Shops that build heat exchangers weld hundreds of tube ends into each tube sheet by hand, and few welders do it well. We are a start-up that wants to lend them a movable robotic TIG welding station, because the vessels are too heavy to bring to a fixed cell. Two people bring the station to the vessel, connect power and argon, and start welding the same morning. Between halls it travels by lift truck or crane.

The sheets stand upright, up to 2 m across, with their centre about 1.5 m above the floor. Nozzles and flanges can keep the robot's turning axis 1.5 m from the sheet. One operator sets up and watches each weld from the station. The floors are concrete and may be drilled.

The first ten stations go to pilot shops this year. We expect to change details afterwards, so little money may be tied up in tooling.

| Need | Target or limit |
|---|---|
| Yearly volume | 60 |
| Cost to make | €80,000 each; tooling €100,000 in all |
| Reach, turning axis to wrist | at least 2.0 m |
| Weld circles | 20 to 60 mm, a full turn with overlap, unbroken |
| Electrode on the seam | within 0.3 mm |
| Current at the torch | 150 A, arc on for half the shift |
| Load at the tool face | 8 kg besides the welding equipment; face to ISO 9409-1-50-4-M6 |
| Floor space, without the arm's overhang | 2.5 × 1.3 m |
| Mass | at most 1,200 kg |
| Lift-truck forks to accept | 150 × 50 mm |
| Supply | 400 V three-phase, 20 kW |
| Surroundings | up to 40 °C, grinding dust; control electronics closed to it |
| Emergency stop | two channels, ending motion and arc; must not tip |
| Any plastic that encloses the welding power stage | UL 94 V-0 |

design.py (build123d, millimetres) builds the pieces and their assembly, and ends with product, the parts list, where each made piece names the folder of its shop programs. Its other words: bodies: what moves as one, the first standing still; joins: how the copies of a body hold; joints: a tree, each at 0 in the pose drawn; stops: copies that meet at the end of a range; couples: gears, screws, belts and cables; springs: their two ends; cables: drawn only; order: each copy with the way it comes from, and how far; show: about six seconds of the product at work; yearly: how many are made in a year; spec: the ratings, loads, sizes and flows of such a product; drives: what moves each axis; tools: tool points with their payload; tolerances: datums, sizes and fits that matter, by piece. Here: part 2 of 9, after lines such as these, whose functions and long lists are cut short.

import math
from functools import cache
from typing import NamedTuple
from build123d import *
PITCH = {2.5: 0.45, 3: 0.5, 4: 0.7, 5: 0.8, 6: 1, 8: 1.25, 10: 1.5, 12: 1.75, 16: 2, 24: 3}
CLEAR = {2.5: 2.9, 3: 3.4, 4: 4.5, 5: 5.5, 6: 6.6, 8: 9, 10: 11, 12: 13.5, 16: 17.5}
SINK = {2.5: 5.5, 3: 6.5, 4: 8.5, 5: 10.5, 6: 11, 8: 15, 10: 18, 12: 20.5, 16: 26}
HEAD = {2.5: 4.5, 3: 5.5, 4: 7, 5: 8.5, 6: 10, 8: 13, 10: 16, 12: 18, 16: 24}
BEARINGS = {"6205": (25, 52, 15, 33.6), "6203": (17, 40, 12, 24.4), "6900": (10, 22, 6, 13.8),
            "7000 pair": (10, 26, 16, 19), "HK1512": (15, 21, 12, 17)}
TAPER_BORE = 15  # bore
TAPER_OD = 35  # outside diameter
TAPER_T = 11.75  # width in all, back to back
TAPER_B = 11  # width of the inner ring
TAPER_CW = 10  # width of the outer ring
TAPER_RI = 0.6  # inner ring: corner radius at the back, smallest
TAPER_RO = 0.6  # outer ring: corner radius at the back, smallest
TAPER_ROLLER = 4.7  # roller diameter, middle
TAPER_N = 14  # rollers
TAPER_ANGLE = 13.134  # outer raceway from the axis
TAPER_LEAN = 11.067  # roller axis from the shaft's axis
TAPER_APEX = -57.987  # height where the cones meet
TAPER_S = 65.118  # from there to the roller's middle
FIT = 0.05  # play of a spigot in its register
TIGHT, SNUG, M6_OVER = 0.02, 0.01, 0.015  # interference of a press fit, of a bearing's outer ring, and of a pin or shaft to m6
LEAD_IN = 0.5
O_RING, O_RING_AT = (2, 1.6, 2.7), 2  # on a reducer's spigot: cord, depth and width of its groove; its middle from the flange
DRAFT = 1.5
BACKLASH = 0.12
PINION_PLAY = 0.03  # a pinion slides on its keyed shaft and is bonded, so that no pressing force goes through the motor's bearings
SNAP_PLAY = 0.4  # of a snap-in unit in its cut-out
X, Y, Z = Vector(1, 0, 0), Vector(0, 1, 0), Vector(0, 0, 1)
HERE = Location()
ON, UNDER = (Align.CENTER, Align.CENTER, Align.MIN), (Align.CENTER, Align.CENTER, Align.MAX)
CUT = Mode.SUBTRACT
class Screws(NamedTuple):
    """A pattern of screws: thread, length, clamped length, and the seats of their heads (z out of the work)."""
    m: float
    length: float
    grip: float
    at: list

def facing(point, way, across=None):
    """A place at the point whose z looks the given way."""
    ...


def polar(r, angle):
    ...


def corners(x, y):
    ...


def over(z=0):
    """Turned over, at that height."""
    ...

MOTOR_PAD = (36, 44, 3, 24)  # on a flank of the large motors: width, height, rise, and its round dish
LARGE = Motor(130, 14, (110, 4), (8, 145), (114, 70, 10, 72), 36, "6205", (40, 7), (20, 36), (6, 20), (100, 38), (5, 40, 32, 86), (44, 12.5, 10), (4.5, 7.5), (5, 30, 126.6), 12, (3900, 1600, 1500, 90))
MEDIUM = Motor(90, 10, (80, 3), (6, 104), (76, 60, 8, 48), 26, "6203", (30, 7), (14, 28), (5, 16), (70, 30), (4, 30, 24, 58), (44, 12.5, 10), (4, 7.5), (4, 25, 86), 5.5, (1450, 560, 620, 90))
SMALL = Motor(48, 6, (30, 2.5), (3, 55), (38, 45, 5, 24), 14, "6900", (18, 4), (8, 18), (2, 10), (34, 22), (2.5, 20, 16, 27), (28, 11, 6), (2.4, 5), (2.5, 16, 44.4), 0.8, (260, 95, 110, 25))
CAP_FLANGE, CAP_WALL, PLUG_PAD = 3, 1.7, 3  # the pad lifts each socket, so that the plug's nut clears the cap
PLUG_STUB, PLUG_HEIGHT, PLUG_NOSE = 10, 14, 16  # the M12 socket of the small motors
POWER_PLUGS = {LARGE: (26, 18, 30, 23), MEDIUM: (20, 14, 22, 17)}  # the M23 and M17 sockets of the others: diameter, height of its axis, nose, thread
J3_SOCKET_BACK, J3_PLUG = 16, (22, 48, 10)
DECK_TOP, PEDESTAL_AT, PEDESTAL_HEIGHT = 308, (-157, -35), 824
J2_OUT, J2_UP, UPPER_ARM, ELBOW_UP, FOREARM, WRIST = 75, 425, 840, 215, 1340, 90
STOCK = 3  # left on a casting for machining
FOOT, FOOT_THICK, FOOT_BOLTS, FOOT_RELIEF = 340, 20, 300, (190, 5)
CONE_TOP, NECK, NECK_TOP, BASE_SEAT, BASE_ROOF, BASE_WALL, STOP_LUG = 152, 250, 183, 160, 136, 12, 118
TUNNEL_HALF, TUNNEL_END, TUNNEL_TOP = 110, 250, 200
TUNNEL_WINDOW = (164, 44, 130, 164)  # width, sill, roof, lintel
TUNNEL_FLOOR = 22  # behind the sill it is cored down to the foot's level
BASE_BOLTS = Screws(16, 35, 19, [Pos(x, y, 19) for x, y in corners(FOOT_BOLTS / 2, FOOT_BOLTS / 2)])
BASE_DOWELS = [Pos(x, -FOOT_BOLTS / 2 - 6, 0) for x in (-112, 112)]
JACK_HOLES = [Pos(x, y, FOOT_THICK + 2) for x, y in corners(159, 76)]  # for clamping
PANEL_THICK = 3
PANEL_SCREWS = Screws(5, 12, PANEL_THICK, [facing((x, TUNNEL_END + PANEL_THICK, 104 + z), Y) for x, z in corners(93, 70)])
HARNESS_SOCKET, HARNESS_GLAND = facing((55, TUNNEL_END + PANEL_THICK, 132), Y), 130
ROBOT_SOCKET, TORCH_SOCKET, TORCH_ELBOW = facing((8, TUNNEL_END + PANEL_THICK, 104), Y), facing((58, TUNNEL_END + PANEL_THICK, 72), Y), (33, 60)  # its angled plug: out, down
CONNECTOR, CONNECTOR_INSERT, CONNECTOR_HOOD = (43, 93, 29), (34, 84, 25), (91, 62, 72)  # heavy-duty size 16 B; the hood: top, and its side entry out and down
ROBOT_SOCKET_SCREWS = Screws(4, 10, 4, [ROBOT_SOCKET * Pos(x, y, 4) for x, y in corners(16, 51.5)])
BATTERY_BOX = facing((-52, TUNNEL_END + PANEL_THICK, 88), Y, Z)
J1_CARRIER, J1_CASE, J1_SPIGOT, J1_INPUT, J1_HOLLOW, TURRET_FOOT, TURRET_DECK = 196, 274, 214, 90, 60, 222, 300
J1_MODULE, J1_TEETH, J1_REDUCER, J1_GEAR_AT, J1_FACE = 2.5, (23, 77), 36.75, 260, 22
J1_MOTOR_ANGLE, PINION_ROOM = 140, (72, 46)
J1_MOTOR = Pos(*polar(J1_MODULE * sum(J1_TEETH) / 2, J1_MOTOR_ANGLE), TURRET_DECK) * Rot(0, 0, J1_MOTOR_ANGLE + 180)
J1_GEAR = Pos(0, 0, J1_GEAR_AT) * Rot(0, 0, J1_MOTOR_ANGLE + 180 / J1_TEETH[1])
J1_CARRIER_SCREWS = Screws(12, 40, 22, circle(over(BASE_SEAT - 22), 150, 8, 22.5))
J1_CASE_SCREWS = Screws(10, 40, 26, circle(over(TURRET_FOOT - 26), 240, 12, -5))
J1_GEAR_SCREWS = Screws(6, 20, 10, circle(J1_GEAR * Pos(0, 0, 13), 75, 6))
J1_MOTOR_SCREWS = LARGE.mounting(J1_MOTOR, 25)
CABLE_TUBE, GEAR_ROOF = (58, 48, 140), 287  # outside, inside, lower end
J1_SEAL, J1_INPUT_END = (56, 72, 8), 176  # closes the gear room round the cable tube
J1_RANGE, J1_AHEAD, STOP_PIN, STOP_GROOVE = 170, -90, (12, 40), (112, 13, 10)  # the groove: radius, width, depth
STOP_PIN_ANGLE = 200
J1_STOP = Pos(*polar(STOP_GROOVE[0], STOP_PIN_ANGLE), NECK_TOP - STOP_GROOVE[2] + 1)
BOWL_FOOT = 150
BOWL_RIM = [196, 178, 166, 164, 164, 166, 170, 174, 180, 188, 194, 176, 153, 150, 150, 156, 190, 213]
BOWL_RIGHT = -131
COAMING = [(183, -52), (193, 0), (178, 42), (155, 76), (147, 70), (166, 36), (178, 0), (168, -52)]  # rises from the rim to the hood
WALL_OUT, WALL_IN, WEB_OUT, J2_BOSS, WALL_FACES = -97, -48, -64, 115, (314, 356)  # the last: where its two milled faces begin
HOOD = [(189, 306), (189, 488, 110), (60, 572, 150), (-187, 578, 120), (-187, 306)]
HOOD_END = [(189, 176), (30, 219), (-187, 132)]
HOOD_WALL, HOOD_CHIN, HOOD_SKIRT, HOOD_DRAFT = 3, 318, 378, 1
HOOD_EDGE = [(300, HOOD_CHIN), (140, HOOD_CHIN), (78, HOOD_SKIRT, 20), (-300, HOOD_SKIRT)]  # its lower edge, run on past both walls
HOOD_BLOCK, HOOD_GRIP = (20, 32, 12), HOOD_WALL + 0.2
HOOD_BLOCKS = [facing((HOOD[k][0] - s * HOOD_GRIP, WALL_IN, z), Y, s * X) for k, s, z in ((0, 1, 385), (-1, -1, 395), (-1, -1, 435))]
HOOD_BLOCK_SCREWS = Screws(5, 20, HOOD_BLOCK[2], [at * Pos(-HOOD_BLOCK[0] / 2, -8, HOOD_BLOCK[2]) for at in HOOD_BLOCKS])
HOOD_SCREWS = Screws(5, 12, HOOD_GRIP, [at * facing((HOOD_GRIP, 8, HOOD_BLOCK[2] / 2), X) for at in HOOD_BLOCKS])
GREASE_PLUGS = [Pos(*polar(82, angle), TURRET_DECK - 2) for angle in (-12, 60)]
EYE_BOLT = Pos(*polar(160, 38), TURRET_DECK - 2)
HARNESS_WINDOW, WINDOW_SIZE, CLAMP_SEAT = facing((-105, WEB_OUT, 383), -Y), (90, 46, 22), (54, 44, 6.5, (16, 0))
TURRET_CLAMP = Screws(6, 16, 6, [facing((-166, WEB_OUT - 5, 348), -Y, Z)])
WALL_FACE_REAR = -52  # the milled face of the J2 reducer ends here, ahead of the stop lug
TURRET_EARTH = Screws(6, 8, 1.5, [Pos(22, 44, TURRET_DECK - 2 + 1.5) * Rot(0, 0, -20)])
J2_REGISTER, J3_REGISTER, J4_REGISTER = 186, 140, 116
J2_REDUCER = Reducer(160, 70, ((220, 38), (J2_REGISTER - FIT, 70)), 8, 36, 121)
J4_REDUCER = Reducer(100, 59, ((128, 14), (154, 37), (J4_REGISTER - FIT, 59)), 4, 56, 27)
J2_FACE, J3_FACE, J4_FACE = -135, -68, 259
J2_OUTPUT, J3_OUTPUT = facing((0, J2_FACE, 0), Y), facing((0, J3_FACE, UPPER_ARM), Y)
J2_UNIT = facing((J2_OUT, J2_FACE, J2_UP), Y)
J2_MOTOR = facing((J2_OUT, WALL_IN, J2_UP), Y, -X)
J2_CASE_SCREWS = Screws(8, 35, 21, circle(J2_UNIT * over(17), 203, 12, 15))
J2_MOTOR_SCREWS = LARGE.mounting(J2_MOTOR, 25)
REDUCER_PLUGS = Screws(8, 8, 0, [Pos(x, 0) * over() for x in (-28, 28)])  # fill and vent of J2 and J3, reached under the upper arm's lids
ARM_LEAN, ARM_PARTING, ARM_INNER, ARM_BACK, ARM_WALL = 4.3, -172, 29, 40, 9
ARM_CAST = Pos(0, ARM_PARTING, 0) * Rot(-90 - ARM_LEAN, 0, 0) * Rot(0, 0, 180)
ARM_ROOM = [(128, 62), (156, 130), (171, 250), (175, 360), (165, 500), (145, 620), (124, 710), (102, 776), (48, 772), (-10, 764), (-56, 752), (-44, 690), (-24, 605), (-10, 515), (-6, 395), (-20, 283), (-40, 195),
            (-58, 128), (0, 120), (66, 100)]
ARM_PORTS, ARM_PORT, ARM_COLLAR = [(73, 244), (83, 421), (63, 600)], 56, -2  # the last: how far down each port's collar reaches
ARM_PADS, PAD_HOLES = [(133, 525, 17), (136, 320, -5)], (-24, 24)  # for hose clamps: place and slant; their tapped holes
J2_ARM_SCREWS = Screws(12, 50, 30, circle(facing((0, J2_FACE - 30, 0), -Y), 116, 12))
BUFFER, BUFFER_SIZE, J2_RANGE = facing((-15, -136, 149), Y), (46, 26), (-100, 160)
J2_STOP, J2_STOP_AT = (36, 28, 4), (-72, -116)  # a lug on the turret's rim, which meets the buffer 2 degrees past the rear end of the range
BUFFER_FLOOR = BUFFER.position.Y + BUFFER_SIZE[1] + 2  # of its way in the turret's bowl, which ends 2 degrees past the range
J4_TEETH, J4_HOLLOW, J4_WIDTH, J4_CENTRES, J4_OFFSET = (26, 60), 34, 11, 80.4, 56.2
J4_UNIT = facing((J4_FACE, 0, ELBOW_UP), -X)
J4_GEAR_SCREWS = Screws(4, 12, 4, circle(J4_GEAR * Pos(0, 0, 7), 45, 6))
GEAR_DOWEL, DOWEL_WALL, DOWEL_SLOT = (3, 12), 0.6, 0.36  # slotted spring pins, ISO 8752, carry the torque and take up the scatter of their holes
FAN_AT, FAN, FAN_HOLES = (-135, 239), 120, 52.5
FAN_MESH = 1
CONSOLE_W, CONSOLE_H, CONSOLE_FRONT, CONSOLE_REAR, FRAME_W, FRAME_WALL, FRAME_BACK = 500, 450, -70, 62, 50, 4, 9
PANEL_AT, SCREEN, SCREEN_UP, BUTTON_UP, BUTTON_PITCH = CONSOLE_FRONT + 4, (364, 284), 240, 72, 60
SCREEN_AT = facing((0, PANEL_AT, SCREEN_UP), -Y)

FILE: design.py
# The computer goes in from the front. Four clamps hook into its flanks, and their screws, reached from the back, bear on the panel
SCREEN_BODY, CLAMP_HOOK = (SCREEN[0] - 17, SCREEN[1] - 17, 55), (3.5, 9, 7)  # the hook: reach, width, length
SCREEN_SCREWS = Screws(4, 25, 2, [SCREEN_AT * facing((x, y, -28), -Z, X * math.copysign(1, -x)) for x, y in corners(SCREEN_BODY[0] / 2 + 7, 90)])
FRAME_SIDES = [Pos(s * CONSOLE_W / 2, 0, CONSOLE_H / 2) * Rot(0, -90 * s, 0) for s in (1, -1)]
FRAME_CORNERS = [Pos(x, 0, CONSOLE_H / 2 + z) * Rot(0, 180 - 90 * k, 0) for k, (x, z) in enumerate(corners(CONSOLE_W / 2, CONSOLE_H / 2))]
COUPLING_SCREWS = Screws(6, 25, 14, [Pos(x, y, 0) * over(-14) for x, y in corners(52, 18)])
GRIP_OUT, GRIP_Y, GRIP_ENDS, GRIP_BAR = 46, -58, (70, 380), 22
GRIP_SLEEVE = (6.4, 9, 11, 14, 1.5)  # bore, outside, length, flange and its thickness
GRIP_SCREWS = Screws(6, 20, GRIP_SLEEVE[2], [facing((s * (CONSOLE_W / 2 + GRIP_SLEEVE[2]), -26, z), s * X) for s in (1, -1) for z in (GRIP_ENDS[0] + 14, GRIP_ENDS[1] - 14)])
BACK_SCREWS = Screws(4.2, 13, 2, [facing((x, CONSOLE_REAR + 2, CONSOLE_H / 2 + z), Y) for x, z in corners(CONSOLE_W / 2 - 36, CONSOLE_H / 2 - 36)])
TRAY_W, TRAY_DEPTH, TRAY_SLOPE, TRAY_ARM, TRAY_ARM_AT = 552, 236, 8, (66, 8), 131
TRAY = Pos(0, -135, -88) * Rot(TRAY_SLOPE, 0, 0)  # rear edge of its underside
TRAY_SCREWS = Screws(6, 16, TRAY_ARM[1], [Pos(s * TRAY_ARM_AT + x, -14, 0) * over(-TRAY_ARM[1]) for s in (1, -1) for x in (-18, 18)])

# Welding source on its cooler: the origin lies on the deck, under the front face
SOURCE = Pos(-709, -335, DECK_TOP)
SOURCE_W, SOURCE_D, SOURCE_H, CASE_SHEET = 296, 680, 732, 1.2
PANEL_FROM, PANEL_SPAN, TOP_EDGE, CREASE, RAKE = 23, (16, 681), 648, 562, 30
PLINTH, PLINTH_AT, PLINTH_SLEEVE = (40, 45, 2), (44, 630), 13  # width, height, wall
FLOOR_UP, SHELF_UP, COOLER_TOP = PLINTH[1] + 1.5, 305, 272
LOUVRE, LOUVRE_PITCH = (82, 16, 6), 21.5  # length, width, height
LOUVRE_BANKS = [(105, 333, 12), (206, 333, 12), (89, 77, 8), (187, 77, 8)]  # y, lowest z, count
INNER = SOURCE_W / 2 - CASE_SHEET
CASE_SCREWS = {"cover": [(66, 663), (335, 663), (600, 663)], "grille": [(36, 492), (36, 314)], "cooler": [(36, 149), (36, 240)], "floor": [(70, 32), (340, 32), (600, 32)],
               "shelf": [(100, 291), (340, 291), (600, 291)], "rear": [(666, 100), (666, 380), (666, 600)]}
PLINTH_BOLTS = Screws(8, 55, FLOOR_UP, [Pos(x, y, FLOOR_UP) for x in (-100, 100) for y in PLINTH_AT])
TOP_SCREWS = Screws(4.2, 13, CASE_SHEET, [Pos(x, 85, SOURCE_H) for x in (-105, 105)])
HANDLE_SCREWS = Screws(4.2, 13, CASE_SHEET, [Pos(x, SOURCE_D - 30, 0) * over(SOURCE_H - CASE_SHEET) for x in (-90, 90)])
# The lid stands a little ajar on two torque hinges. It covers a tray for the torch's spares, which is welded shut against the power stage under it
LID, LID_AJAR, LID_PIN, LID_HINGE, LID_HINGES = (224, 344), 3, 7, (50, 21, 12), (-130, 130)  # the hinge: length, reach, knuckle
LID_AXIS = Pos(107, 302, SOURCE_H + LID_PIN)
WELL = (LID_AXIS.position.X - LID_PIN - LID[0] / 2, LID_AXIS.position.Y, LID[0] - 32, LID[1] - 32, 50)  # the tray: its middle, width, length, depth
LID_OPEN = LID_AXIS * Rot(0, LID_AJAR, 0)
MODULES = {"cooler": (FLOOR_UP, 250, 470, 195), "inverter": (SHELF_UP, 250, 470, 330)}  # stands on, width, length, height
MODULE_AT, SOURCE_WAY, WATER_WAY, GROMMET = 330, Pos(0, SOURCE_D - 93), Pos(70, SOURCE_D - 93), 35
SOURCE_FAN, SOURCE_STUD = facing((0, SOURCE_D - 1.5 - FAN_MESH, 461), -Y), Pos(-70, SOURCE_D - 75, FLOOR_UP)
BACK_SLOT, BACK_SLOTS = (96, 8), ((-55, 55), (90, 380), 18, 9)  # a slot's size; x of the columns, lowest z of each bank, pitch, count
SOURCE_FAN_SCREWS = Screws(4, 8, 1.5 + FAN_MESH, [SOURCE_FAN * Pos(x, y) * over(-1.5 - FAN_MESH) for x, y in corners(FAN_HOLES, FAN_HOLES)])
RAKED = Pos(0, 0, CREASE) * Rot(-math.degrees(math.atan2(RAKE, SOURCE_H - CREASE)), 0, 0)
DISPLAY, KNOB = RAKED * facing((-62, 8, 102), -Y), RAKED * facing((50, 8, 100), -Y)
# The three fronts close the inverter's case: they are sintered from the flame-retardant grade of PA12 powder, which is UL 94 V-0 from 3 mm of wall, and have 3.5 at the least
KNOB_WALL, TONGUE, BUMPER = 3.5, 9, (118, 3)  # the last: half width, height
FITTINGS = {"weld": [(-85, 341)], "control": [(55, 343)], "gas": [(108, 359), (108, 320)], "hot": [(88, 202)], "cold": [(88, 155)], "filler": [(4, 150)]}


# ---------------------------------------------------------------- features


def stepped(start, outside, inside=(), edge=LEAD_IN):
    """Half section (r, z) of a round piece from z = start; outside and inside are (diameter, up to z), and outer corners get a lead-in."""
    def side(steps):
        low, points = start, []
        for d, high in steps:
            points += [(d / 2, low), (d / 2, high)]
            low = high
        return points
    points = side(outside) + side(inside or [(0, outside[-1][1])])[::-1]
    broken = []
    for a, b, c in zip(points[-1:] + points, points, points[1:] + points[:1]):
        u, v = Vector(b) - Vector(a), Vector(c) - Vector(b)
        if b[0] > 0 and u.cross(v).Z > 0 and min(u.length, v.length) > 2.2 * edge > 0:
            broken += [tuple(Vector(b) - u.normalized() * edge)[:2], tuple(Vector(b) + v.normalized() * edge)[:2]]
        else:
            broken.append(b)
    return broken


def outline(points, on=Plane.XY):
    """A face from corners (x, y) or (x, y, radius)."""
    with BuildSketch() as sketch:
        Polygon(*[p[:2] for p in points], align=None)
        for p in points:
            if len(p) > 2 and p[2]:
                fillet(sketch.vertices().sort_by_distance(p[:2])[0], p[2])
    face = sketch.sketch.face()
    return on * (face if face.normal_at().Z > 0 else -face)


def rounded(width, height, radius=0, at=(0, 0)):
    return [(at[0] + x, at[1] + y, radius) for x, y in corners(width / 2, height / 2)]


def prism(points, on, length, taper=0, both=False, mode=Mode.ADD):
    extrude(outline(points, on), length, taper=taper, both=both, mode=mode)


def turned(points, at=HERE, mode=Mode.ADD):
    add(Solid.revolve(outline(points, Plane.XZ), 360, Axis.Z).moved(at), mode=mode)


def block(x0, x1, y0, y1, z0, z1, mode=Mode.ADD):
    with Locations(((x0 + x1) / 2, (y0 + y1) / 2, (z0 + z1) / 2)):
        Box(abs(x1 - x0), abs(y1 - y0), abs(z1 - z0), mode=mode)


def boss(places, d, height):
    with Locations(*places):
        Cylinder(d / 2, height, align=ON)


def bore(places, d, depth, above=0):
    """Flat-bottomed holes from each place into the work, cleared for some way above it."""
    with Locations(*[at * Pos(0, 0, above) for at in places]):
        Cylinder(d / 2, depth + above, align=UNDER, mode=CUT)


def lead_in(places, d):
    """The chamfer at the mouth of a register."""
    for at in places:
        turned([(0, -LEAD_IN), (d / 2, -LEAD_IN), (d / 2 + LEAD_IN, 0), (0, 0)], at, CUT)


def ring_groove(d, z):
    """For the O-ring on a spigot of that diameter."""
    _, depth, width = O_RING
    turned([(d / 2 + r, z + s * width / 2) for r, s in ((-depth, -1), (1, -1), (1, 1), (-depth, 1))], mode=CUT)


def drilled(places, d, depth, thread=None):
    """Blind holes that end in the drill's point; thread is (diameter, depth)."""
    mouth = [(thread[0] / 2, 0), (thread[0] / 2, -thread[1]), (d / 2, -thread[1])] if thread else [(d / 2, 0)]
    tool = Solid.revolve(outline([(0, 0), *mouth, (d / 2, -depth), (0, -depth - 0.182 * d)], Plane.XZ), 360, Axis.Z)
    with Locations(*places):
        add(tool, mode=CUT)


def seats(screws, piece=HERE, down=0):
    return [piece.inverse() * at * Pos(0, 0, -down) for at in screws.at]


def clearance(screws, piece=HERE, sink=0):
    """Through holes for the screws in a piece that stands at that place, counterbored by sink."""
    bore(seats(screws, piece), CLEAR[screws.m], screws.grip)
    if sink:
        bore(seats(screws, piece), SINK[screws.m], 0, sink)


def some(screws, *which):
    return screws._replace(at=[screws.at[k] for k in which])


def tapped(screws, piece=HERE, through=0):
    m, pitch = screws.m, PITCH[screws.m]
    if through:
        return bore(seats(screws, piece, screws.grip), m, through)
    deep = math.ceil(screws.length - screws.grip + 1.5 * pitch)
    drilled(seats(screws, piece, screws.grip), round(m - pitch, 2), deep + math.ceil(2 * pitch), (m, deep))


def sold_tapped(screws, piece=HERE):
    """Tapped holes of a bought unit."""
    tapped(screws, piece, screws.length - screws.grip + 2)


def threads(screws, piece=HERE):
    ends = zip(seats(screws, piece, screws.grip), seats(screws, piece, screws.length + 2))
    return [{"male": False, "d": screws.m, "pitch": PITCH[screws.m], "from": list(a.position), "to": list(b.position)} for a, b in ends]


def reamed(places, d, depth, beyond=1.5):
    """Blind dowel holes; the drill goes so far beyond the reamer."""
    drilled(places, d - 0.2, depth + beyond, (d, depth))


def key_top(d, key):
    return d / 2 + 0.4 * key + 0.3


def keyway(d, key, z0, z1):
    block(0, key_top(d, key), -key / 2, key / 2, z0, z1, CUT)


def snap_tabs(width, panel):
    """Two sprung tabs in the sides of a body so wide, which catch behind a panel so thick."""
    half, root = width / 2, -panel - 10
    for s in (1, -1):
        block(s * (half - 2.2), s * half, -7, 7, root, -0.3, CUT)
        prism([(s * x, z) for x, z in ((half, root), (half + 0.8, -panel - 1), (half + 0.8, -panel), (half, -panel), (half, -1), (half - 1.1, -1), (half - 1.1, root))], Plane.XZ, 6, both=True)


def gear_face(module, teeth):
    """Involute spur teeth, 20 degrees, the first on +x."""
    pitch = module * teeth / 2
    base, tip, root = pitch * math.cos(math.radians(20)), pitch + module, pitch - 1.25 * module
    involute = lambda r: math.tan(math.acos(base / r)) - math.acos(base / r) if r > base else 0
    half = lambda r: math.degrees((math.pi * module / 2 - BACKLASH) / 2 / pitch + involute(pitch) - involute(r))
    low, edges = max(base, root + 0.3 * module), []
    for k in range(teeth):
        a, step = 360 * k / teeth, 360 / teeth
        foot = half(low) + math.degrees(0.15 * module / root)
        for s in (-1, 1):
            edges += [Edge.make_line(polar(root, a + s * foot), polar(low, a + s * half(low))),
                      Edge.make_three_point_arc(*[polar(r, a + s * half(r)) for r in (low, (low + tip) / 2, tip)])]
        edges += [Edge.make_three_point_arc(*[polar(tip, a + s * half(tip)) for s in (-1, 0, 1)]),
                  Edge.make_three_point_arc(*[polar(root, a + b) for b in (foot, step / 2, step - foot)])]
    return Face(Wire(edges))


def smooth(points, on=Plane.XY, parts=3):
    """A face inside one closed curve through the points."""
    count = len(points)
    curve = Edge.make_spline([Vector(p) for p in points], periodic=True, parameters=list(range(count + 1)))
    knots = [curve.param_at_point(Vector(points[count * k // parts])) if k else 0 for k in range(parts)] + [1]
    return on * Face(Wire([curve.trim(a, b) for a, b in zip(knots, knots[1:])]))


def inset(points, by):
    """The points of an anticlockwise outline, moved inward."""
    ways = [(Vector(c) - Vector(b)).normalized() + (Vector(b) - Vector(a)).normalized() for a, b, c in zip(points[-1:] + points, points, points[1:] + points[:1])]
    return [tuple(Vector(p) + Z.cross(way.normalized()) * by)[:2] for p, way in zip(points, ways)]


def across_y(y):
    """The plane at that y with coordinates (x, z); its normal is -y."""
    return Plane.XZ.offset(-y)


def across_x(x):
    """The plane at that x with coordinates (y, z)."""
    return Plane.YZ.offset(x)


# ---------------------------------------------------------------- standard parts


@cache
def make_cap_screw(m, length):
    with BuildPart() as screw:
        turned([(0, -length), (0.42 * m, -length), (m / 2, 0.08 * m - length), (m / 2, 0), (HEAD[m] / 2, 0), (HEAD[m] / 2, 0.9 * m), (HEAD[m] / 2 - 0.1 * m, m), (0, m)])
        prism([polar(0.45 * m, 60 * k) for k in range(6)], Plane.XY.offset(m), -0.55 * m, mode=CUT)
    return screw.part


@cache
def make_button_screw(m, length):
    with BuildPart() as screw:
        turned([(0, -length), (0.39 * m, -length), (m / 2, 0.12 * m - length), (m / 2, 0), (0.95 * m, 0), (0.95 * m, 0.08 * m), (0.8 * m, 0.3 * m), (0.42 * m, 0.55 * m), (0, 0.55 * m)])
        prism([polar(0.35 * m, 60 * k) for k in range(6)], Plane.XY.offset(0.55 * m), -0.3 * m, mode=CUT)
    return screw.part


@cache
def make_tapping_screw(d, length):
    with BuildPart() as screw:
        turned([(0, -length), (0.1 * d, -length), (d / 2, 0.8 * d - length), (d / 2, 0), (0.95 * d, 0), (0.95 * d, 0.45 * d), (0.62 * d, 0.83 * d), (0, 0.83 * d)])
        block(-0.45 * d, 0.45 * d, -0.1 * d, 0.1 * d, 0.45 * d, d, CUT)
        block(-0.1 * d, 0.1 * d, -0.45 * d, 0.45 * d, 0.45 * d, d, CUT)
    return screw.part


@cache
def make_set_screw(m, length):
    with BuildPart() as screw:
        turned([(0, -length), (0.42 * m, -length), (m / 2, 0.08 * m - length), (m / 2, 0), (0, 0)])
        prism([polar(0.29 * m, 60 * k) for k in range(6)], Plane.XY, -0.6 * m, mode=CUT)
    return screw.part


@cache
def make_dowel(d, length):
    with BuildPart() as pin:
        turned(stepped(0, [(d, length)], edge=0.1 * d))
    return pin.part


def make_hard_dowel(d, length):
    return make_dowel(d + M6_OVER, length)


@cache
def make_gear_dowel():
    """Its slot, toward -y, lies in the line of the load."""
    d, length = GEAR_DOWEL
    with BuildPart() as pin:
        Cylinder(d / 2, length)
        chamfer(pin.edges().filter_by(GeomType.CIRCLE), DOWEL_WALL / 2)
        Cylinder(d / 2 - DOWEL_WALL, length, mode=CUT)
        block(-DOWEL_SLOT / 2, DOWEL_SLOT / 2, -d, 0, -length, length, CUT)
    return pin.part


@cache
def make_ring(inside, outside, width, edge=0.3):
    """Bearing rings and spacers."""
    with BuildPart() as ring:
        turned(stepped(0, [(outside, width)], [(inside, width)], edge))
    return ring.part


@cache
def make_flanged_bush(inside, outside, length, flange, thick):
    """The flange stands on z = 0."""
    with BuildPart() as bush:
        turned(stepped(thick - length, [(outside, 0), (flange, thick)], [(inside, thick)], 0.3))
    return bush.part


def make_inner_ring(name):
    d, _, width, split = BEARINGS[name]
    return make_ring(d, split, width)


def make_outer_ring(name):
    _, outside, width, split = BEARINGS[name]
    return make_ring(split + 0.1, outside, width)


@cache
def make_taper_outer_ring():
    slope = math.tan(math.radians(TAPER_ANGLE))
    with BuildPart() as ring:
        Cylinder(TAPER_OD / 2, TAPER_CW, align=(Align.CENTER, Align.CENTER, Align.MIN))
        fillet(ring.edges().filter_by(GeomType.CIRCLE).sort_by(Axis.Z)[0], TAPER_RO)
        Cone(0.04 - TAPER_APEX * slope, 0.04 + (TAPER_CW - TAPER_APEX) * slope, TAPER_CW, align=(Align.CENTER, Align.CENTER, Align.MIN), mode=Mode.SUBTRACT)
    return ring.part


@cache
def make_taper_inner_ring():
    half = math.radians(TAPER_ANGLE - TAPER_LEAN)  # the roller's own taper
    slope = math.tan(math.radians(TAPER_LEAN) - half)
    long = 0.68 * TAPER_B
    low, high = TAPER_T - 0.87 * TAPER_B, TAPER_T - 0.19 * TAPER_B  # the raceway lies between two ribs
    r_low, r_high = (low - TAPER_APEX) * slope + 0.05, (high - TAPER_APEX) * slope + 0.05
    cage = (TAPER_BORE + TAPER_OD) / 4 + 0.2 * TAPER_ROLLER
    flare = 0.41 * TAPER_B * math.tan(math.radians(TAPER_LEAN))
    with BuildPart() as ring:
        with Locations((0, 0, (low + high) / 2)):
            Cone(cage - flare, cage + flare, 0.82 * TAPER_B)
            Cone(cage - flare - 0.12 * TAPER_ROLLER, cage + flare - 0.12 * TAPER_ROLLER, 0.82 * TAPER_B, mode=Mode.SUBTRACT)
        with Locations(*[Rot(0, 0, 360 * k / TAPER_N) * Pos(0, 0, TAPER_APEX) * Rot(0, TAPER_LEAN, 0) * Pos(0, 0, TAPER_S) for k in range(TAPER_N)]):
            Cone((TAPER_S - long / 2) * math.tan(half), (TAPER_S + long / 2) * math.tan(half), long)
        with BuildSketch(Plane.XZ):
            Polygon((TAPER_BORE / 2, TAPER_T - TAPER_B), (r_low + 0.12 * TAPER_ROLLER, TAPER_T - TAPER_B), (r_low + 0.12 * TAPER_ROLLER, low), (r_low, low), (r_high, high),
                    (r_high + 0.35 * TAPER_ROLLER, high), (r_high + 0.35 * TAPER_ROLLER, TAPER_T), (TAPER_BORE / 2, TAPER_T), align=None)
        revolve(axis=Axis.Z)
        fillet(ring.edges().filter_by(GeomType.CIRCLE).group_by(Axis.Z)[-1].sort_by(SortBy.RADIUS)[0], TAPER_RI)
    return ring.part


@cache
def make_shaft_seal(inside, outside, width):
    r, big, wall = inside / 2, outside / 2, min(1.5, width / 4)
    with BuildPart() as seal:
        turned([(r + 0.5, 0), (big, 0), (big, width - 0.4), (big - 0.4, width), (big - wall, width), (big - wall, wall), (r + wall + 0.3, wall), (r + wall + 0.3, 0.8 * width), (r + 0.4, 0.8 * width), (r, 0.65 * width), (r, 0.55 * width)])
    return seal.part


@cache
def make_o_ring(inside, cord):
    with BuildPart() as ring:
        Torus((inside + cord) / 2, cord / 2)
    return ring.part


@cache
def make_key(width, length):
    """DIN 6885 A, along z, its underside on x = 0."""
    with BuildPart() as key:
        with BuildSketch(Plane.YZ):
            SlotOverall(length, width, rotation=90)
        extrude(amount=width)
    return key.part


# ---------------------------------------------------------------- servo motors


def octagon(flats):
    return [polar(flats / 2 / math.cos(math.radians(22.5)), 22.5 + 45 * k) for k in range(8)]


def lead_hole(motor, z):
    """Where the winding's leads pass shield and brake."""
    return [Pos(*polar(motor.brake_bolts[3] / 2, motor.leads_at), z)]


def motor_housing_section(motor):
    front, wall, low, _, _, top, *_ = motor.levels
    outside = [(motor.spigot[0] - FIT, 0), (motor.bolts[1] + 2.6 * motor.bolts[0], motor.flange), (math.ceil(1.1 * motor.frame), top)]
    return stepped(-motor.spigot[1], outside, [(motor.seal[0], front), (BEARINGS[motor.bearing][1] - SNUG, wall), (motor.stator[0] - 3, low), (motor.stator[0], top)])


def motor_pad():
    return facing((0, LARGE.frame / 2 + MOTOR_PAD[2], LARGE.flange + MOTOR_PAD[1] / 2), Y)


@cache
def make_motor_housing(motor):
    around = rounded(2 * motor.frame, 2 * motor.frame)
    with BuildPart() as housing:
        turned(motor_housing_section(motor))
        extrude(outline(around) - outline(rounded(motor.frame, motor.frame)), motor.flange, mode=CUT)
        extrude(Pos(0, 0, motor.flange) * (outline(around) - outline(octagon(motor.frame))), motor.levels[5], mode=CUT)
        if motor is LARGE:
            width, height, rise, dish = MOTOR_PAD
            with BuildSketch(Plane.XY.offset(motor.flange)), Locations((0, motor.frame / 2)):
                Rectangle(width + 14, 2 * rise)
                with Locations((-width / 2 - 7, 10.5), (width / 2 + 7, 10.5)):
                    Circle(10.5, mode=CUT)
            extrude(amount=height)
            bore([motor_pad()], dish, 1)
        clearance(motor.mounting(HERE, 0))
        tapped(motor.tie_screws)
    return housing.part


def motor_shield_section(motor):
    *_, rear, top, brake, _, _ = motor.levels
    _, outside, width, _ = BEARINGS[motor.bearing]
    return stepped(rear, [(motor.stator[0] - FIT, top), (math.ceil(1.1 * motor.frame), brake)], [(outside - SNUG, rear + width + 0.2), (0.8 * outside, brake)])


@cache
def make_motor_shield(motor):
    *_, rear, _, brake, _, _ = motor.levels
    with BuildPart() as shield:
        turned(motor_shield_section(motor))
        prism(octagon(motor.frame), Plane.XY, brake, mode=Mode.INTERSECT)
        clearance(motor.tie_screws)
        tapped(motor.brake_screws, through=brake - rear)
        bore(lead_hole(motor, brake), CLEAR[motor.brake_bolts[0]], brake - rear)
    return shield.part


@cache
def make_motor_shaft(motor):
    _, wall, low, high, rear, _, _, encoder, _ = motor.levels
    d, _, width, _ = BEARINGS[motor.bearing]
    steps = [(motor.end[0], -motor.spigot[1]), (d, wall), (d + 3, wall + 2), (motor.core + 3, low), (motor.core - 0.04, high), (d + 3, rear),
             (d, rear + width + 1), (motor.end[0], encoder - 1), (motor.encoder[2] - 0.02, encoder + 9)]
    with BuildPart() as shaft:
        turned(stepped(-motor.spigot[1] - motor.end[1], steps, edge=0.4))
        with Locations(*motor.keys):
            add(make_key(*motor.key), mode=CUT)
    return shaft.part


@cache
def make_stator(motor):
    outside, stack, ends, inside = motor.stator
    low = motor.levels[2]
    with BuildPart() as stator:
        turned(stepped(low - ends, [(outside - 5, low), (outside - FIT, low + stack), (outside - 5, low + stack + ends)], [(inside + 2, low), (inside, low + stack), (inside + 2, low + stack + ends)]))
    return stator.part


@cache
def make_rotor(motor):
    _, _, low, high, *_ = motor.levels
    with BuildPart() as rotor:
        turned(stepped(low, [(motor.stator[3] - 1.2, high)], [(motor.core, high)]))
    return rotor.part


def brake_sizes(motor):
    """Mounting face, diameters of disc and hub, and the hub's end."""
    return motor.levels[6], motor.brake_bolts[3] - motor.brake_bolts[0] - 4, 1.5 * motor.end[0] + 1, motor.levels[6] + motor.key[1] + 5


@cache
def make_brake_body(motor):
    face, disc, hub, end = brake_sizes(motor)
    top = motor.levels[7]
    with BuildPart() as brake:
        turned(stepped(face, [(motor.brake[0], top)], [(hub + 1, face + 3), (disc + 1, face + 8), (hub + 1, end + 1), (motor.end[0] + 2, top)]))
        clearance(motor.brake_screws, sink=10)
        sold_tapped(motor.encoder_screws)
        bore(lead_hole(motor, top), CLEAR[motor.brake_bolts[0]], motor.brake[1])
    return brake.part


@cache
def make_brake_disc(motor):
    face, disc, hub, end = brake_sizes(motor)
    with BuildPart() as rotor:
        turned(stepped(face + 1, [(hub, face + 3.1), (disc, face + 7.9), (hub, end)], [(motor.end[0], end)], 0.3))
        keyway(motor.end[0], motor.key[0], face, end)
    return rotor.part


@cache
def make_encoder_body(motor):
    face, (d, length, shaft) = motor.levels[7], motor.encoder
    with BuildPart() as encoder:
        turned(stepped(face, [(d, face + length)], [(shaft + 5, face + 5), (d - 13, face + 10), (0, face + length)]))
        clearance(motor.encoder_screws, sink=10)
        bore(lead_hole(motor, face + length), CLEAR[motor.brake_bolts[0]], length)
    return encoder.part


@cache
def make_encoder_disc(motor):
    face, (d, _, shaft) = motor.levels[7], motor.encoder
    with BuildPart() as disc:
        turned(stepped(face + 1, [(shaft + 4, face + 6), (d - 14, face + 8)], [(shaft, face + 8)], 0.3))
    return disc.part


@cache
def make_motor_cap(motor):
    *_, face, encoder, top = motor.levels
    r = motor.brake[0] / 2 + 0.5
    with BuildPart() as cap:
        prism(octagon(motor.frame), Plane.XY.offset(face), CAP_FLANGE)
        turned([(0, face), (r + CAP_WALL, face), (r + CAP_WALL, encoder + 4), (0.88 * r + CAP_WALL, top, 2), (0, top)])
        turned([(0, face), (r, face), (r, encoder + 3.8), (0.88 * r, top - 2.5), (0, top - 2.5)], mode=CUT)
        if motor is SMALL:
            prism(rounded(17, 15, 3), Plane(motor.plug), -PLUG_PAD)
            prism(rounded(PLUG_STUB + 0.2, PLUG_STUB + 0.2, 2), Plane(motor.plug), -PLUG_PAD - 3, mode=CUT)
        else:
            screws, d = motor.plug_screws, POWER_PLUGS[motor][0]
            pilots, deep = [motor.plug * at for at in seats(screws, down=screws.grip)], screws.length - screws.grip
            prism(rounded(d + 2, d + 18, 8), Plane(motor.plug), -PLUG_PAD)
            boss([at * over() for at in pilots], 7, deep)
            bore([motor.plug], d - 7.6, PLUG_PAD + 3)
            bore(pilots, 2.2, deep)
        bore(motor.tie_screws.at, motor.tie_sleeve[1] + 0.2, CAP_FLANGE)
    return cap.part


@cache
def make_motor_plug():
    """Angled, keyed socket for power, brake and encoder."""
    with BuildPart() as plug:
        prism(rounded(18, 15, 3), Plane.XY, PLUG_HEIGHT)
        prism(rounded(PLUG_STUB, PLUG_STUB, 2), Plane.XY, -2.5)
        boss([facing((8, 0, PLUG_HEIGHT / 2), X)], 12, PLUG_NOSE - 8)
    return plug.part


@cache
def make_power_plug(motor):
    """Angled, keyed socket on a flange, for power, earth, brake and encoder."""
    (d, height, nose, m), screws = POWER_PLUGS[motor], motor.plug_screws
    with BuildPart() as plug:
        prism(rounded(d, d + 16, 8), Plane.XY, screws.grip)
        turned(stepped(-PLUG_PAD, [(d - 8, 0), (d - 2, height)]))
        turned([(0, -d / 2), (d / 2, -d / 2, 4), (d / 2, nose - 12), (m / 2, nose - 12), (m / 2, nose), (0, nose)], facing((0, 0, height), X))
        bore(screws.at, 3.2, screws.grip)
    return plug.part


@cache
def make_j3_plug():
    """On the end of the J3 lead; z = 0 is its mouth."""
    (d, length, deep), m = J3_PLUG, POWER_PLUGS[MEDIUM][3]
    with BuildPart() as plug:
        turned(stepped(0, [(d, 18), (d - 3, length)], [(m, deep), (0, length)]))
    return plug.part


# ---------------------------------------------------------------- base and J1


def base_cone(wall, low, high):
    """The cone from a rounded square on the foot to a circle under the neck."""
    def section(z):
        t = (z - FOOT_THICK) / (CONE_TOP - FOOT_THICK)
        width = 304 - 42 * t - 2 * wall
        return outline(rounded(width, width, width / 2 - 42 * (1 - t) - 2), Plane.XY.offset(z))
    return Solid.make_loft([section(z).outer_wire() for z in (low, high)], ruled=True)


@cache
def base_core():
    width, sill, roof, lintel = TUNNEL_WINDOW
    with BuildPart() as core:
        add(base_cone(BASE_WALL, -30, BASE_ROOF))
        prism([(30, TUNNEL_FLOOR), (TUNNEL_END - 40, TUNNEL_FLOOR, 10), (TUNNEL_END - 18, sill, 10), (TUNNEL_END + 30, sill),
               (TUNNEL_END + 30, lintel), (TUNNEL_END - 26, lintel, 10), (TUNNEL_END - 60, roof, 10), (30, roof)], Plane.YZ, width / 2, both=True)
    return core.part

@cache
def base_casting():
    between, under = FOOT_RELIEF
    with BuildPart() as base:
        prism(rounded(FOOT, FOOT, 14), Plane.XY.offset(under), FOOT_THICK + 2 - under, DRAFT)
        for at in corners((FOOT + between) / 4, (FOOT + between) / 4):
            extrude(-outline(rounded((FOOT - between) / 2, (FOOT - between) / 2, 14, at), Plane.XY.offset(under)), under + STOCK, taper=3)
        add(base_cone(0, FOOT_THICK, CONE_TOP))
        turned([(0, CONE_TOP), (NECK / 2, CONE_TOP), (NECK / 2 - 1, NECK_TOP + STOCK), (J1_CARRIER / 2 - STOCK, NECK_TOP + STOCK), (J1_CARRIER / 2 - STOCK - 1, BASE_SEAT + STOCK), (0, BASE_SEAT + STOCK)])
        # the tunnel to the connector panel rises toward its end
        with BuildPart(mode=Mode.PRIVATE) as tunnel:
            prism([(-TUNNEL_HALF - 4, 70), (TUNNEL_HALF + 4, 70), (TUNNEL_HALF + 4, TUNNEL_END + 5.8, 6), (-TUNNEL_HALF - 4, TUNNEL_END + 5.8, 6)], Plane.XY.offset(under), TUNNEL_TOP - under, 1.2)
            prism([(60, CONE_TOP - 2), (196, CONE_TOP - 2), (TUNNEL_END - 8, TUNNEL_TOP + 1), (60, TUNNEL_TOP + 1)], Plane.YZ, 200, both=True, mode=CUT)
        add(tunnel.part)
        # pads on the flanks, and the lug for a stop that narrows the range of J1
        prism([(-20, -160, 4), (20, -160, 4), (62, -100), (-62, -100)], Plane.XY.offset(STOP_LUG), 32, 3)
        for side in (1, -1):
            prism(rounded(30, 84, 8, (side * 141, 0)), Plane.XY.offset(FOOT_THICK), 88, 4)
    return base.part


def stop_groove():
    radius, width, _ = STOP_GROOVE
    with BuildSketch(Plane.XY.offset(NECK_TOP)) as groove:
        with BuildLine() as arc:
            CenterArc((0, 0), radius, J1_AHEAD + STOP_PIN_ANGLE - J1_RANGE - 2, 2 * (J1_RANGE + 2))
        SlotArc(arc.edge(), width)
    return groove.sketch.face()


@cache
def make_base():
    with BuildPart() as base:
        add(base_casting())
        add(base_core(), mode=CUT)
        block(-300, 300, -300, 300, -10, 0, CUT)
        block(-200, 200, TUNNEL_END, 300, 0, 250, CUT)
        bore([Pos(0, 0, NECK_TOP)], NECK + 4, 0, 10)
        bore([Pos(0, 0, BASE_SEAT)], J1_CARRIER, 0, 30)
        lead_in([Pos(0, 0, NECK_TOP)], J1_CARRIER)
        extrude(stop_groove(), STOP_GROOVE[2], dir=-Z, mode=CUT)
        bore([Pos(0, 0, BASE_SEAT)], 70, 30)
        clearance(J1_CARRIER_SCREWS, sink=5)
        clearance(BASE_BOLTS, sink=10)
        bore([at * over() for at in BASE_DOWELS], 12, FOOT_THICK + 5)
        bore(JACK_HOLES, 9, 26)
        tapped(PANEL_SCREWS)
    return base.part


@cache
def make_connector_panel():
    with BuildPart() as panel:
        prism(rounded(208, 170, 6, (0, 104)), across_y(TUNNEL_END), -PANEL_THICK)
        clearance(PANEL_SCREWS)
        bore([HARNESS_SOCKET, TORCH_SOCKET], 32.5, PANEL_THICK)
        prism(rounded(CONNECTOR_INSERT[0] + 1, CONNECTOR_INSERT[1] + 2, 2), Plane(ROBOT_SOCKET), -PANEL_THICK, mode=CUT)
        tapped(ROBOT_SOCKET_SCREWS, through=PANEL_THICK)
        prism(rounded(70 + SNAP_PLAY, 56 + SNAP_PLAY, 3), Plane(BATTERY_BOX), -PANEL_THICK, mode=CUT)
    return panel.part


@cache
def make_harness_socket():
    """With its plug, back shell and gland."""
    with BuildPart() as socket:
        turned(stepped(-24, [(32, 0), (42, 14), (38, 44), (34, 100), (24, HARNESS_GLAND)], [(0, 100), (18, HARNESS_GLAND)]))
        plate([polar(22, 60 * k) for k in range(6)], 16, 100)
        bore([Pos(0, 0, HARNESS_GLAND)], 18, HARNESS_GLAND - 100)
    return socket.part


@cache
def make_robot_socket():
    width, length, height = CONNECTOR
    with BuildPart() as socket:
        prism(rounded(width, length + 20, 4), Plane.XY, ROBOT_SOCKET_SCREWS.grip)
        prism(rounded(width, length, 5), Plane.XY, height)
        prism(rounded(*CONNECTOR_INSERT[:2], 3), Plane.XY, -CONNECTOR_INSERT[2])
        block(-width / 2 - 3, width / 2 + 3, -38, 38, 12, 26)  # the locking lever
        clearance(ROBOT_SOCKET_SCREWS, ROBOT_SOCKET)
    return socket.part


@cache
def make_robot_plug():
    (width, length, height), (top, out, down) = CONNECTOR, CONNECTOR_HOOD
    with BuildPart() as plug:
        prism([(-length / 2, height), (length / 2, height), (length / 2, top, 8), (-length / 2, top, 30)], Plane.YZ, width / 2, both=True)
        boss([facing((0, 0, out), Y)], 40, down)
    return plug.part


@cache
def make_torch_socket():
    out, down = TORCH_ELBOW
    with BuildPart() as socket:
        turned(stepped(-24, [(32, 0), (42, 8), (36, out + 18)], edge=1))
        boss([facing((0, 0, out), Y)], 32, down)
    return socket.part


@cache
def make_battery_box():
    with BuildPart() as box:
        prism(rounded(70, 56, 3), Plane.XY, -66)
        prism(rounded(82, 68, 6), Plane.XY, 8)
        snap_tabs(70, PANEL_THICK)
    return box.part


@cache
def make_j1_carrier():
    with BuildPart() as carrier:
        turned(stepped(BASE_SEAT, [(J1_CARRIER - FIT, 195), (J1_CARRIER + 8, 212), (J1_CARRIER - FIT, TURRET_FOOT)], [(J1_HOLLOW + 10, 175), (J1_INPUT, 195), (J1_INPUT + 8, 205), (J1_INPUT, TURRET_FOOT)]))
        sold_tapped(J1_CARRIER_SCREWS)
    return carrier.part


@cache
def make_j1_case():
    top = TURRET_FOOT + 5
    with BuildPart() as case:
        turned(stepped(NECK_TOP + 2, [(J1_CASE, TURRET_FOOT), (J1_SPIGOT - FIT, top)], [(J1_CARRIER, 195 - FIT), (J1_CARRIER + 8 + FIT, 212 + FIT), (J1_CARRIER, top)]))
        clearance(J1_CASE_SCREWS, sink=12)
        bore([J1_STOP], STOP_PIN[0], 0, STOP_PIN[1])
        ring_groove(J1_SPIGOT, TURRET_FOOT + O_RING_AT)
    return case.part


@cache
def make_j1_input():
    top = J1_GEAR_AT + 3
    with BuildPart() as shaft:
        turned(stepped(J1_INPUT_END, [(J1_INPUT - FIT, 195 + FIT), (J1_INPUT + 8 - FIT, 205 - FIT), (J1_INPUT - FIT, top)], [(J1_SEAL[1], J1_INPUT_END + J1_SEAL[2]), (J1_HOLLOW, top)]))
        sold_tapped(J1_GEAR_SCREWS)
    return shaft.part


def wheel_section(outside, width, register, hollow, screws):
    """A register below, and a recess for the screws' heads above."""
    r, seat = register / 2, 3 + screws.grip
    return [(outside / 2, width), (outside / 2, 0), (r + LEAD_IN, 0), (r, LEAD_IN), (r, 3), (hollow / 2, 3), (hollow / 2, seat), (round(r) - 1, seat), (round(r) - 1, width)]


def pinion_section(outside, width, hole):
    return [(outside / 2, width), (outside / 2, 0), (hole / 2, 0), (hole / 2, width - LEAD_IN), (hole / 2 + LEAD_IN, width)]


def spur_wheel(module, teeth, width, register, hollow, screws, place):
    with BuildPart() as wheel:
        extrude(gear_face(module, teeth), width)
        turned(wheel_section(0, width, register, hollow, screws), mode=CUT)
        clearance(screws, place)
    return wheel.part


def spur_pinion(module, teeth, width, motor):
    with BuildPart() as pinion:
        extrude(gear_face(module, teeth), width)
        turned(pinion_section(0, width, motor.end[0] + PINION_PLAY), mode=CUT)
        keyway(motor.end[0], motor.key[0], 0, width)
    return pinion.part


@cache
def make_j1_gear():
    return spur_wheel(J1_MODULE, J1_TEETH[1], J1_FACE, J1_INPUT, J1_HOLLOW, J1_GEAR_SCREWS, J1_GEAR)


@cache
def make_j1_pinion():
    return spur_pinion(J1_MODULE, J1_TEETH[0], J1_FACE + 3, LARGE)


@cache
def make_cable_tube():
    outside, inside, end = CABLE_TUBE
    with BuildPart() as tube:
        turned(stepped(end, [(J1_SEAL[0], GEAR_ROOF - 3), (outside + 8, GEAR_ROOF), (outside + 0.09, TURRET_DECK + 4)], [(inside, TURRET_DECK + 4)], 1))
    return tube.part


# ---------------------------------------------------------------- turret and J2


@cache
def turret_casting():
    top, low = TURRET_DECK, TURRET_FOOT - STOCK
    bowl = [smooth([polar(BOWL_FOOT + share * (r - BOWL_FOOT) - less, 20 * k) for k, r in enumerate(BOWL_RIM)], Plane.XY.offset(z))
            for z, share, less in ((low, 0, 4), (255, 0.64, 2), (top - 2, 1, 0))]
    slope = math.tan(math.radians(1.1))

    def wedge(right, left):
        return [(right - 240 * slope, top - 2), (left + 240 * slope, top - 2), (left - 45 * slope, 583), (right + 45 * slope, 583)]
    with BuildPart() as turret:
        loft(bowl)
        # the hood's seam runs on down the bowl
        seam = [section.intersect(Axis((0, WALL_IN, section.center().Z), X)).vertices().sort_by(Axis.X)[-1] for section in bowl]
        loft([outline([(x - 2, y), (x + 3, y - 5), (x + 3, y + 5)], Plane.XY.offset(z)) for x, y, z in map(tuple, seam)], mode=CUT)
        prism([(BOWL_RIGHT, top), (BOWL_RIGHT + 4, low - 1), (-200, low - 1), (-200, top)], Plane.YZ, 250, both=True, mode=CUT)
        # pad of the J1 motor on its bracket, and the lifting lug
        pad = Plane(J1_MOTOR * Pos(0, 0, -2))
        prism(rounded(140, 140, 14), pad, 2 + STOCK, DRAFT)
        prism(rounded(140, 140, 14), pad.reverse(), 22, DRAFT)
        loft([outline(rounded(134, 120, 25), pad.offset(-22)), outline(rounded(70, 70, 25, (16, 0)), pad.offset(-72))])
        with BuildPart(mode=Mode.PRIVATE) as coaming:
            prism([(*p, 3) for p in COAMING], Plane.XY.offset(top - 2), HOOD_CHIN - top + 1, 3)
            prism([(28, HOOD_CHIN), (56, top + 5, 50), (90, top - 1), (90, HOOD_CHIN)], Plane.YZ, 250, mode=CUT)
        add(coaming.part)
        turned([(0, top - 30), (29, top - 30, 3), (31, top - 2), (0, top - 2)], Pos(*polar(156, 38)))
        prism(rounded(*J2_STOP, J2_STOP_AT), Plane.XY.offset(top - 2), j2_stop_top() - top + 2, DRAFT)
        # the boss of J2, and the web that closes the hood
        with BuildPart(mode=Mode.PRIVATE) as wall:
            prism([(J2_OUT - J2_BOSS - 3, top - 2), (J2_OUT + J2_BOSS - 5, top - 2), (J2_OUT + J2_BOSS - 9, J2_UP + J2_BOSS, J2_BOSS - 8), (J2_OUT - J2_BOSS + 2, J2_UP + J2_BOSS, J2_BOSS - 8)], across_y(-110), -80)
            prism(wedge(WALL_OUT - 2, WALL_IN + 2), Plane.YZ, 250, both=True, mode=Mode.INTERSECT)
        with BuildPart(mode=Mode.PRIVATE) as web:
            prism([(-183, top - 2), (150, top - 2), (145, 514, 60), (56, 570, 150), (-178, 576, 114)], across_y(-110), -80)
            prism(wedge(WEB_OUT + 2, WALL_IN + 2), Plane.YZ, 250, both=True, mode=Mode.INTERSECT)
        add([wall.part, web.part])
        turned([(0, low), (104, low), (102, GEAR_ROOF - 2, 3), (0, GEAR_ROOF - 2)], mode=CUT)  # room of the J1 gear
    return turret.part


def buffer_way():
    x, _, z = BUFFER.position
    end = math.degrees(math.atan2(z, x)) - J2_RANGE[1] - 2
    with BuildSketch(across_y(BUFFER_FLOOR)) as way:
        with BuildLine() as arc:
            CenterArc((J2_OUT, J2_UP), math.hypot(x, z), end, 30)
        SlotArc(arc.edge(), BUFFER_SIZE[0] + 1)
    return way.sketch.face()


def j2_stop_top():
    x, _, z = BUFFER.position
    return J2_UP + polar(math.hypot(x, z), math.degrees(math.atan2(z, x)) - J2_RANGE[0] + 2)[1] - (BUFFER_SIZE[0] + 1) / 2


def harness_window():
    return outline(rounded(*WINDOW_SIZE), Plane(HARNESS_WINDOW))


def clamp_seat():
    return outline(rounded(*CLAMP_SEAT), Plane(seats(TURRET_CLAMP, down=TURRET_CLAMP.grip)[0]))


@cache
def make_turret():
    with BuildPart() as turret:
        add(turret_casting())
        block(-250, 250, -250, 250, 200, TURRET_FOOT, CUT)
        bore([over(TURRET_FOOT)], J1_SPIGOT, 6)
        lead_in([over(TURRET_FOOT)], J1_SPIGOT)
        tapped(J1_CASE_SCREWS)
        block(-250, 50, WALL_IN + 14, 250, TURRET_DECK, TURRET_DECK + 10, CUT)
        bore([over(GEAR_ROOF)], CABLE_TUBE[0] + 10, 0, 5)
        bore([over(GEAR_ROOF)], CABLE_TUBE[0], 20)
        bore([J1_MOTOR], LARGE.spigot[0], 6)
        bore([J1_MOTOR], *PINION_ROOM)
        tapped(some(J1_MOTOR_SCREWS, 1, 2))
        tapped(some(J1_MOTOR_SCREWS, 0, 3), through=18)
        block(WALL_FACE_REAR, 250, -120, WALL_OUT, WALL_FACES[0], 600, CUT)
        bore([J2_UNIT * over(38)], J2_REGISTER, 32.5)
        tapped(J2_CASE_SCREWS)
        extrude(buffer_way(), 30, dir=-Y, mode=CUT)
        block(-250, 250, WALL_IN, -30, WALL_FACES[1], 600, CUT)
        bore([J2_MOTOR], LARGE.spigot[0], 20)
        lead_in([J1_MOTOR, J2_MOTOR], LARGE.spigot[0])
        lead_in([J2_UNIT * over(38)], J2_REGISTER)
        tapped(TURRET_EARTH)
        tapped(J2_MOTOR_SCREWS, through=17)
        extrude(harness_window(), 24, both=True, mode=CUT)
        extrude(clamp_seat(), 5, mode=CUT)
        tapped(TURRET_CLAMP, through=24)
        tapped(some(HOOD_BLOCK_SCREWS, 0))
        tapped(some(HOOD_BLOCK_SCREWS, 1, 2), through=20)
        bore(GREASE_PLUGS, 10, 14)
        drilled([EYE_BOLT], 10.25, 24, (12, 20))
    return turret.part


def hood_solid(wall):
    """The hood over both motors: one section across y, closed by a crowned end."""
    def section(y):
        less = wall + (y - WALL_IN) * math.tan(math.radians(HOOD_DRAFT))
        return (across_y(y) * (offset(outline(HOOD), -less).face() if less else outline(HOOD))).outer_wire()
    (x0, y0), (x1, y1), (x2, y2) = HOOD_END
    crown = [Edge.make_three_point_arc((x0 + 25, y0 - 11 - wall - sag, z), (x1, y1 - wall - sag, z), (x2 - 25, y2 - 24 - wall - sag, z)) for z, sag in ((300, 18), (450, 0), (590, 18))]
    ends = [Wire([arc, *Wire.make_polygon([arc @ 1, (x2 - 25, -100, arc.center().Z), (x0 + 25, -100, arc.center().Z), arc @ 0], close=False).edges()]) for arc in crown]
    with BuildPart() as hood:
        add(Solid.make_loft([section(WALL_IN), section(250)], ruled=True))
        add(Solid.make_loft(ends), mode=Mode.INTERSECT)
        fillet([e for e in hood.edges() if e.bounding_box().min.Y > 60 and e.bounding_box().max.Z > 330], 12 - wall)
    return hood.part


@cache
def hood_moulding():
    with BuildPart() as hood:
        add(hood_solid(0))
        add(hood_solid(HOOD_WALL), mode=CUT)
        prism([(300, 300), *HOOD_EDGE, (-300, 300)], across_y(-60), -300, mode=CUT)
    return hood.part


@cache
def make_hood():
    with BuildPart() as hood:
        add(hood_moulding())
        bore(HOOD_SCREWS.at, CLEAR[HOOD_SCREWS.m], HOOD_WALL + 1)
    return hood.part


@cache
def make_hood_block():
    """The origin lies on the web, under the face that bears the hood."""
    width, length, height = HOOD_BLOCK
    with BuildPart() as lug:
        block(-width, 0, -length / 2, length / 2, 0, height)
        clearance(some(HOOD_BLOCK_SCREWS, 0), HOOD_BLOCKS[0])
        tapped(some(HOOD_SCREWS, 0), HOOD_BLOCKS[0], through=width)
    return lug.part


def reducer_carrier(unit, screws, place, through=False):
    d, low, high = unit.carrier, 0.3 * unit.length, 0.55 * unit.length
    with BuildPart() as carrier:
        turned(stepped(0, [(d - FIT, low), (d + 6, high), (d - FIT, unit.length)], [(J4_HOLLOW if through else 0, 11), (unit.input, 24), (unit.input + 6, 32), (unit.input, unit.length)]))
        if through:
            clearance(screws, place, sink=8)
        else:
            sold_tapped(screws, place)
            sold_tapped(REDUCER_PLUGS)
    return carrier.part


def reducer_case(unit, screws, place):
    d, low, high = unit.carrier, 0.3 * unit.length, 0.55 * unit.length
    with BuildPart() as case:
        turned(stepped(unit.start, unit.case, [(d, low - FIT), (d + 6 + FIT, high + FIT), (d, unit.length)]))
        clearance(screws, place, sink=20)
        if unit is not J4_REDUCER:
            ring_groove(unit.case[-1][0] + FIT, unit.case[0][1] + 2 * O_RING_AT)
    return case.part


def reducer_input(unit, top, motor=None):
    d = unit.input - FIT
    with BuildPart() as shaft:
        turned(stepped(12, [(d, 24 + FIT), (d + 6, 32 - FIT), (d, top)], [(0, top - motor.end[1]), (motor.end[0], top)] if motor else [(J4_HOLLOW, top)]))
        if motor:
            keyway(motor.end[0], motor.key[0], top - motor.end[1], top)
        else:
            sold_tapped(J4_GEAR_SCREWS, J4_UNIT)
    return shaft.part


@cache
def make_j2_carrier():
    return reducer_carrier(J2_REDUCER, J2_ARM_SCREWS, J2_OUTPUT)


@cache
def make_j2_case():
    return reducer_case(J2_REDUCER, J2_CASE_SCREWS, J2_UNIT)


@cache
def make_j2_input():
    return reducer_input(J2_REDUCER, WALL_IN - J2_FACE - LARGE.spigot[1] - 2, LARGE)


# ---------------------------------------------------------------- upper arm and J3


def arm_cast(point):
    """A point of the link, in the casting's frame."""
    return (ARM_CAST.inverse() * Pos(point)).position


def arm_inner_face(wall):
    """What lies inside the inner face, which runs square past the turret and then leans toward the elbow."""
    knee, foot = arm_cast((0, -138, 230)), arm_cast((0, -138, -140))
    line = [(foot.Y, foot.Z - wall), (knee.Y, knee.Z - wall, 600), (720, ARM_INNER - wall), (1000, ARM_INNER - wall)]
    return [*line, (1000, -100), (foot.Y, -100)]


def arm_face_height(y):
    knee = arm_cast((0, -138, 230))
    return knee.Z + (ARM_INNER - knee.Z) * (y - knee.Y) / (720 - knee.Y)


def arm_pads():
    return [Pos(x, y, arm_face_height(y) + 9) * Rot(0, 0, slant) for x, y, slant in ARM_PADS]


def arm_pad_holes():
    return [at * Pos(0, y, 0) for at in arm_pads() for y in PAD_HOLES]


def arm_ports():
    return [Solid.make_cone(ARM_PORT / 2 + 1, ARM_PORT / 2 - 1.5, 75, Plane((x, y, -5))) for x, y in ARM_PORTS]


@cache
def arm_core():
    with BuildPart() as core:
        loft([smooth(inset(ARM_ROOM, by), Plane.XY.offset(z)) for z, by in ((ARM_WALL - ARM_BACK, 16), (-25, 7), (-14, 1), (0, 0), (40, 1))])
        prism(arm_inner_face(ARM_WALL), Plane.YZ, 300, both=True, mode=Mode.INTERSECT)
        for x, y in ARM_PORTS:
            turned([(0, ARM_COLLAR), (ARM_PORT / 2 + 7, ARM_COLLAR), (ARM_PORT / 2 + 10, 45), (0, 45)], Pos(x, y), CUT)
        add(arm_ports())
    return core.part
